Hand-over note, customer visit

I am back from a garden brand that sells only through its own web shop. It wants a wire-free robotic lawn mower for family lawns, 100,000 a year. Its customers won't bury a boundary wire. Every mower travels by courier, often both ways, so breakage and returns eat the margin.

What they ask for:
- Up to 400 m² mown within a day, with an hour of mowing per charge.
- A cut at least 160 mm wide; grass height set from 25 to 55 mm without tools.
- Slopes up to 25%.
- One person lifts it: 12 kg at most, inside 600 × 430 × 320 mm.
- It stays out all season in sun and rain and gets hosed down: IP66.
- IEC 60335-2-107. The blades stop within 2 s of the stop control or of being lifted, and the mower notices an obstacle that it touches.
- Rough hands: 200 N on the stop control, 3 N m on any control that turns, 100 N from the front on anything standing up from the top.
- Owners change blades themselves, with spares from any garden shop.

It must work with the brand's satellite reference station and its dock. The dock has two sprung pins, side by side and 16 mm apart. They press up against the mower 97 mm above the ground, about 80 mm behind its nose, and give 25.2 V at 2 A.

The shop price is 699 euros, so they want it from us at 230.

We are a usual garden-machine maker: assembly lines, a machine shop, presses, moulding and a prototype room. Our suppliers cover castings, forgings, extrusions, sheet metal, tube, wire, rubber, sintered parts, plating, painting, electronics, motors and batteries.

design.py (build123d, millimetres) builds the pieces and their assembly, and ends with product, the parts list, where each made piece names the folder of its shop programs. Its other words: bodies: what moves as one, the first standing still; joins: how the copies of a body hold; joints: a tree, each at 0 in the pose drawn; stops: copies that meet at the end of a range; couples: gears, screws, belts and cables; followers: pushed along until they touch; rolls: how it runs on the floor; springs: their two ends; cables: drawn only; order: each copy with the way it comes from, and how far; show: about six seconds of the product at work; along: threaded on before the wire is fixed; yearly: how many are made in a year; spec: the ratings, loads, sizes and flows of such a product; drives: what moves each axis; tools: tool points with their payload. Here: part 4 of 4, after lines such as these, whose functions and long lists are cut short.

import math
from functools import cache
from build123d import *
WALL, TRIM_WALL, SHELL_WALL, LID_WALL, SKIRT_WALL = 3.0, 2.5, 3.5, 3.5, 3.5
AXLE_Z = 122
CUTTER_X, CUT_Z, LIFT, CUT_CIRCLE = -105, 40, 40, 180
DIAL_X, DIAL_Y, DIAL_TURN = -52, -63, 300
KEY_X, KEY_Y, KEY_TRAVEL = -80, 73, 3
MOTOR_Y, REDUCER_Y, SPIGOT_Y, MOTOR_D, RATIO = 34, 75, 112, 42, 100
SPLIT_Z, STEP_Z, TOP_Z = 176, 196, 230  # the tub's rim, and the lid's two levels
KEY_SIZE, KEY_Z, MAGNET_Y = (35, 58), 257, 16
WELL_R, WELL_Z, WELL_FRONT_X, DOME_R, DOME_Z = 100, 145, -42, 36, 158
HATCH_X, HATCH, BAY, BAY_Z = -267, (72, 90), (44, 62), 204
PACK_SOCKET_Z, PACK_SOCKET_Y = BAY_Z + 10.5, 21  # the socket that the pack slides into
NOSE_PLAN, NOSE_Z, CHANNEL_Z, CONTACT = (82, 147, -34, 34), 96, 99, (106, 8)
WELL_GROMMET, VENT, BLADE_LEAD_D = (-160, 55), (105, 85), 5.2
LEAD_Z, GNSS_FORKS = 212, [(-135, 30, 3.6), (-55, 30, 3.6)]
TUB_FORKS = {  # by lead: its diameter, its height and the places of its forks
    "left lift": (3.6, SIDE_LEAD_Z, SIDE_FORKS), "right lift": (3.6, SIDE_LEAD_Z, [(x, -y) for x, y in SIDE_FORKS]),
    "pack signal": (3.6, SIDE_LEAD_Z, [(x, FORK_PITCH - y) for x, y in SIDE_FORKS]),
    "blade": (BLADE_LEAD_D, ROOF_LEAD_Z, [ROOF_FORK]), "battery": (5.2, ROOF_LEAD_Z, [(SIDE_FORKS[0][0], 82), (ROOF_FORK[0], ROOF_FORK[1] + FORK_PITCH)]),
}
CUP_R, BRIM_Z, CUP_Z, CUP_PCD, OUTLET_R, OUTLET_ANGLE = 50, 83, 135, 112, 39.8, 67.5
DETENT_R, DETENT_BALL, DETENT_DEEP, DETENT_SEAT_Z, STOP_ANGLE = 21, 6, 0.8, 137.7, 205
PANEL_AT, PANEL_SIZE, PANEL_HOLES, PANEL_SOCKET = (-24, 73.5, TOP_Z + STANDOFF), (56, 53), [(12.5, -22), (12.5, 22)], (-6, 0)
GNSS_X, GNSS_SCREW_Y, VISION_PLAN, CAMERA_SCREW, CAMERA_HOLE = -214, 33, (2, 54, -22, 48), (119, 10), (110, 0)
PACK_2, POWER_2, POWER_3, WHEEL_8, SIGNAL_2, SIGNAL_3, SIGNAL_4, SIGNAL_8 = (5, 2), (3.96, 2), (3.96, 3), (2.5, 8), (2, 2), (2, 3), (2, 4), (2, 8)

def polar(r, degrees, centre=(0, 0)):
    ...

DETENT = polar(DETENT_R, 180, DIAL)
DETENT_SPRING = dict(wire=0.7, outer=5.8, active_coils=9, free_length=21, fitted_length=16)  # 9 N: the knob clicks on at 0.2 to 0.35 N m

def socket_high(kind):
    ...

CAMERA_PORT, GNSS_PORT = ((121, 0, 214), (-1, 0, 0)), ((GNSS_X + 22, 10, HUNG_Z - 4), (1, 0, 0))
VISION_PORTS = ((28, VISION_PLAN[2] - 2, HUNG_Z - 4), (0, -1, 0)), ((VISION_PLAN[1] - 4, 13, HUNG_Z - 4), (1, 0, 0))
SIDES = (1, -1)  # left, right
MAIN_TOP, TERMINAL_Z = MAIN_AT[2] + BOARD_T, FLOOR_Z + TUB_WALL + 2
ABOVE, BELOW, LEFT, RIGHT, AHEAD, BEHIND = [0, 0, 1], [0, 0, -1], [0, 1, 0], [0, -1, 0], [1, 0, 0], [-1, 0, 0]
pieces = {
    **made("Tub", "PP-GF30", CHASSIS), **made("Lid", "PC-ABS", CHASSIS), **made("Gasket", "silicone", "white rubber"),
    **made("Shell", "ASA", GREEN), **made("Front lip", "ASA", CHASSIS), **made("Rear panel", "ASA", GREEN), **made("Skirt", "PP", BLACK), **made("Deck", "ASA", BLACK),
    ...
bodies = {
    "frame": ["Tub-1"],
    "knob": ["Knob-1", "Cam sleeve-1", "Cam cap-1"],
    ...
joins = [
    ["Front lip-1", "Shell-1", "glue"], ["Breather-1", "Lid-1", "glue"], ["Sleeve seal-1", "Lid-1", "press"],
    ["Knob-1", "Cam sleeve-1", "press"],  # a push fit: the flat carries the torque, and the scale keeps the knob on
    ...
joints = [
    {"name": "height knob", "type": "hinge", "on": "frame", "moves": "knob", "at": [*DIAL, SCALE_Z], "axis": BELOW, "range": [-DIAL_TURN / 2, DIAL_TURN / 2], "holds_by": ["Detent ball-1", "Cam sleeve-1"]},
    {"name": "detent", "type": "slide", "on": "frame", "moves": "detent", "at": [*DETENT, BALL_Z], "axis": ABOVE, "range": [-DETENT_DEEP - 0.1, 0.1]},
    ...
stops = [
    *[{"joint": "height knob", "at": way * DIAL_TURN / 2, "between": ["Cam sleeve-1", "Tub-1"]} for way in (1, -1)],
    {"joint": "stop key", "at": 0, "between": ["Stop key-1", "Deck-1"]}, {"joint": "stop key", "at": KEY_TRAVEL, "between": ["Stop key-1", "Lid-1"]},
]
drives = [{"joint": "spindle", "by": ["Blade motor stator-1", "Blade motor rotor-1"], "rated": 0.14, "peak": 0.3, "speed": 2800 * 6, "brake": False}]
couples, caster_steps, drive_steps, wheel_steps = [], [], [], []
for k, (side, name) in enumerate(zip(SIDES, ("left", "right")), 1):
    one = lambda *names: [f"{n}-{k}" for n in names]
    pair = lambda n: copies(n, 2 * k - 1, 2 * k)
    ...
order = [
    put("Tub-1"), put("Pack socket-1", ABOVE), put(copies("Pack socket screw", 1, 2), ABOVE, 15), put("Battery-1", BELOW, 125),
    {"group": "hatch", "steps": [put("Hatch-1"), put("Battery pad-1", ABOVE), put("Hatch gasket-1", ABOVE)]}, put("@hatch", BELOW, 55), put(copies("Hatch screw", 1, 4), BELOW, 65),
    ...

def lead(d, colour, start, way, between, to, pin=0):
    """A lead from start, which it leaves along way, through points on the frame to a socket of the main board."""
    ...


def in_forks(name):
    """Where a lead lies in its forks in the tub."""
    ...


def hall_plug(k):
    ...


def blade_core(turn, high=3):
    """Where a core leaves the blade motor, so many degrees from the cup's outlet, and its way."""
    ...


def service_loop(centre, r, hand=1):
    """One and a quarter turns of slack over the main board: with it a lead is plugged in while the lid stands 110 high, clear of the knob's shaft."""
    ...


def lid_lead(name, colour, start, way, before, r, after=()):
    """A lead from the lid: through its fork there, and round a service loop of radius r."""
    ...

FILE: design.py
# Rails: the pack gives 21.6 V, 15 A at most, through its blade connector, 2 x 1.5 mm2, an XT30 plug and a 15 A fuse to the main board. All the drives at their peak take 13 A.
# Off and on: a main transistor and a diode feed all the electronics and the relay's coil. The third panel key or the dock turns it on; the controller holds it, and lets go when that key is
# held down or the pack is low. Behind it a step-down converter gives 5 V, 3 A, and regulators give 3.3 V, 0.8 A and, for the gate drivers, 12 V, 0.1 A.
# On the dock a second diode feeds the electronics from the contacts: they spare the pack while it may not be charged, and start with a pack that its protection has cut off.
# Motor rail, 21.6 V and 13 A at most: behind a 16 A relay with a 5 V coil. 470 ohms charge it before the relay closes; the controller measures it, and so finds a welded contact.
# A diode leads braking current back to the pack, and a suppressor clamps the rail at 29 V.
# Charging: the dock gives 25.2 V, 2 A through the nose contacts, a 3 A fuse, a transistor, a diode and a shunt. The controller sees the dock's voltage and the current, and opens the
# transistor when the pack is full, under 0 C or over 45 C. A bleeder across the contacts takes the diode's leakage: off the dock they are dead, and the mower stays off.
# Blade motor (4 A, 8.6 A peak): three MOSFET half bridges over a shunt, 3 x 0.75 mm2 through both grommets. Two more cores read its thermistor: from 100 C the current is cut back.
# Wheel motors (1 A, 2 A peak): a DRV8313 each, with an enable for each phase, 3 x 0.33 mm2 and five Hall leads. Over a shunt its comparator limits the current to 2 A, which is 5 N m;
# the controller measures that current, and takes a step in it, or a jolt at the inertial unit, as a collision.
# Stop key: its magnets raise the field at the two stop boards from 7 to 14 mT, and each trips at 10 mT. Either then opens a transistor in series with the relay's coil, and so cuts
# all three drives, and shuts the gates that pass the blade's pulses; so does a broken lead. The 470 ohms keep the drivers awake, and their low sides short the windings: that brakes
# the blade, and the wheels on a slope. The controller keeps the relay open until a panel key is pressed.
# Lift: the field at the lift board over each caster falls from 24 to 7 mT as the stem drops; the controller measures it. It also stops the blade when the inertial unit shows the nose tilting up but the wheels' current shows no climb. All four magnets turn their south pole to the sensor.
# Sensor boards have three cores, the panel (display, three keys) eight, vision module, satellite receiver and camera four, all 0.14 mm2. Each cable is drawn as its sheath
CUP_OUT, SHEATH_END_Z = polar(OUTLET_R, OUTLET_ANGLE, (CUTTER_X, 0)), BRIM_Z - 4
LEFT_LOOP, RIGHT_LOOP, LOOP_ZS = (86, 70), (88, -76), (183, 161)
BLADE_WAY = [["cutter", [*CUP_OUT, BRIM_Z + 1], ABOVE], ["cutter", [CUTTER_X + 6, 54, 108]], (-143, 65, 121), ["frame", [*WELL_GROMMET, WELL_Z - 1], ABOVE], ["frame", [*WELL_GROMMET, WELL_Z + 5], ABOVE],
             (-138, 55, 171), *in_forks("blade"), (-2, 44, 173), (27, 25, 168)]
cables = [
    lead(TUB_FORKS["battery"][0], "red", (HATCH_X + 6.5, 6, PACK_SOCKET_Z + 3), AHEAD, [(-240, 18, 211), (-226, 44, 194), *in_forks("battery"), (-14, 49, 157), (24, 10, 170)], "battery"),
    lead(TUB_FORKS["pack signal"][0], "white", (HATCH_X + 6.5, -6, PACK_SOCKET_Z + 3), AHEAD, [(-242, -20, 213), (-228, -46, 194), *in_forks("pack signal"), (50, -57, 160), (47, -46, 163)], "pack signal"),
    # The blade motor's cores lie loose inside its cup. Its thermistor's pair runs in the same sheath, and leaves it at the main board.
    *[{"d": 1.9, "finish": "black rubber", "through": [[*start, way], ["cutter", [*polar(1.1, OUTLET_ANGLE + 110 * k, CUP_OUT), SHEATH_END_Z], ABOVE]]} for k in (-1, 0, 1) for start, way in [blade_core(4 * k)]],
    lead(BLADE_LEAD_D, "black", ["cutter", [*CUP_OUT, SHEATH_END_Z]], ABOVE, BLADE_WAY, "blade"),
    lead(2, "black", *blade_core(0, 5.5), [["cutter", [*polar(-1.2, OUTLET_ANGLE, CUP_OUT), SHEATH_END_Z], ABOVE], *BLADE_WAY], "blade heat"),
    *[lead(5.5, "black", (0, side * (MOTOR_Y + 6), AXLE_Z + MOTOR_D / 2), ABOVE, [(5.5, side * 41.2, 156), (18.5, side * 44, 161.5), (31.5, side * 46.8, 156), ["frame", [37, side * 48, 143], BELOW]], f"{name} wheel")
      for side, name in zip(SIDES, ("left", "right"))],
    *[lead(TUB_FORKS[name][0], "yellow", tuple(Vector(hall_plug(k)) + Vector(2, 0, -1)), AHEAD, [(-238, side * 90, 182), *in_forks(name), (47, side * 88, 152), (54, side * 71, 150)], name)
      for k, (side, name) in enumerate(zip(SIDES, ("left lift", "right lift")))],
    lid_lead("stop a", "yellow", hall_plug(2), BELOW, [(-62, 86, 195), (-20, 86, 202)], 31),
    lid_lead("stop b", "yellow", hall_plug(3), BELOW, [(-62, 66, 195), (-20, 79, 200)], 26, [(117, 52, 155)]),
    lid_lead("panel", "grey", (PANEL_AT[0] + PANEL_SOCKET[0], PANEL_AT[1], PANEL_AT[2] - socket_high(SIGNAL_8)), BELOW, [(-12, 70, LEAD_Z - 1)], 21, [(113, 40, 158)]),
    lid_lead("gnss", "blue", *GNSS_PORT, [*[["frame", [x, y, LEAD_Z], AHEAD] for x, y, _ in GNSS_FORKS], (-18, 46, LEAD_Z - 4)], 16, [(104, 20, 162), (116, -12, 158)]),
    lead(3.6, "grey", *VISION_PORTS[0], [(34, -56, 206), (56, -88, 190), *service_loop(RIGHT_LOOP, 24, -1), (118, -50, 156)], "vision"),
    {"d": 3.6, "finish": "white rubber", "through": [["frame", *map(list, CAMERA_PORT)], ["frame", [*CAMERA_HOLE, STEP_Z + 4], BELOW], ["frame", [*CAMERA_HOLE, STEP_Z - 4], BELOW], ["frame", [90, 4, 177]], ["frame", [66, 10, 187]],
                                                     ["frame", [62, 12, 204]], ["frame", list(VISION_PORTS[1][0]), BEHIND]]},
    *[lead(2, colour, (CONTACT[0] + 15, side * CONTACT[1], TERMINAL_Z + 1.2), AHEAD, [(134, side * 7, 119), (139, side * 6, 130), (139, side * 4, 146), (136.5, side * 3, 152.5), (131, side * 2, 155), (125.5, side * 2, 152.5)], "charge", side / 2) for side, colour in zip(SIDES, ("black", "red"))],
]

product = {
    "name": "Robotic lawn mower",
    "yearly": 100000,
    "pieces": pieces, "bodies": bodies, "joins": joins, "joints": joints, "stops": stops, "couples": couples, "drives": drives,
    "followers": [{"joint": "lift", "between": ["Yoke-1", "Cam sleeve-1"], "toward": -1}, {"joint": "detent", "between": ["Detent ball-1", "Cam sleeve-1"], "toward": 1}],
    "springs": [
        {"copy": "Detent spring-1", "from": ["frame", [*DETENT, DETENT_SEAT_Z]], "to": ["detent", [*DETENT, DETENT_SEAT_Z + DETENT_SPRING["fitted_length"]]]},
        {"copy": "Key spring-1", "from": ["frame", [KEY_X, KEY_Y, TOP_Z]], "to": ["stop key", [KEY_X, KEY_Y, KEY_Z - TRIM_WALL]]},
    ],
    "rolls": {"along": AHEAD, "wheels": [["left wheel", "Tread-1"], ["right wheel", "Tread-2"], ["left roller", "Roller hub-1"], ["right roller", "Roller hub-2"]]},
    "tools": [{"on": "Disc-1", "at": [CUTTER_X, 0, CUT_Z], "payload_kg": 0}],
    "cables": cables,
    "order": order,
    "show": [
        {"move": {"height knob": DIAL_TURN / 2}, "seconds": 1},
        {"move": {"height knob": -DIAL_TURN / 4}, "seconds": 1},
        {"move": {"roll": 500, "spindle": -2160}, "seconds": 2.5, "steady": True},
        {"move": {"left swivel": 180, "right swivel": 180, "roll": 450, "spindle": -2880}, "seconds": 0.8},
        {"move": {"roll": 200, "spindle": -3960}, "seconds": 1.2, "steady": True},
        {"move": {"stop key": KEY_TRAVEL}, "seconds": 0.3},
        {"move": {"stop key": 0}, "seconds": 0.3},
    ],
    "spec": {
        "size": [545, 385, 285], "grams": 10900, "volts": 21.6, "ip": 66, "run_hours": 1,
        "watts": 50,  # an estimate: the pack's 55 Wh in about an hour
        "work": [{"drive": "height knob", "by": "hand", "out": "lift", "travel": LIFT, "newtons": 13}],
        "loads": [{"joint": "height knob", "newton_metres": 3}, {"on": "Stop key-1", "newtons": 200, "way": BELOW}, {"on": "Camera pod-1", "newtons": 100, "way": BEHIND}],
    },
}
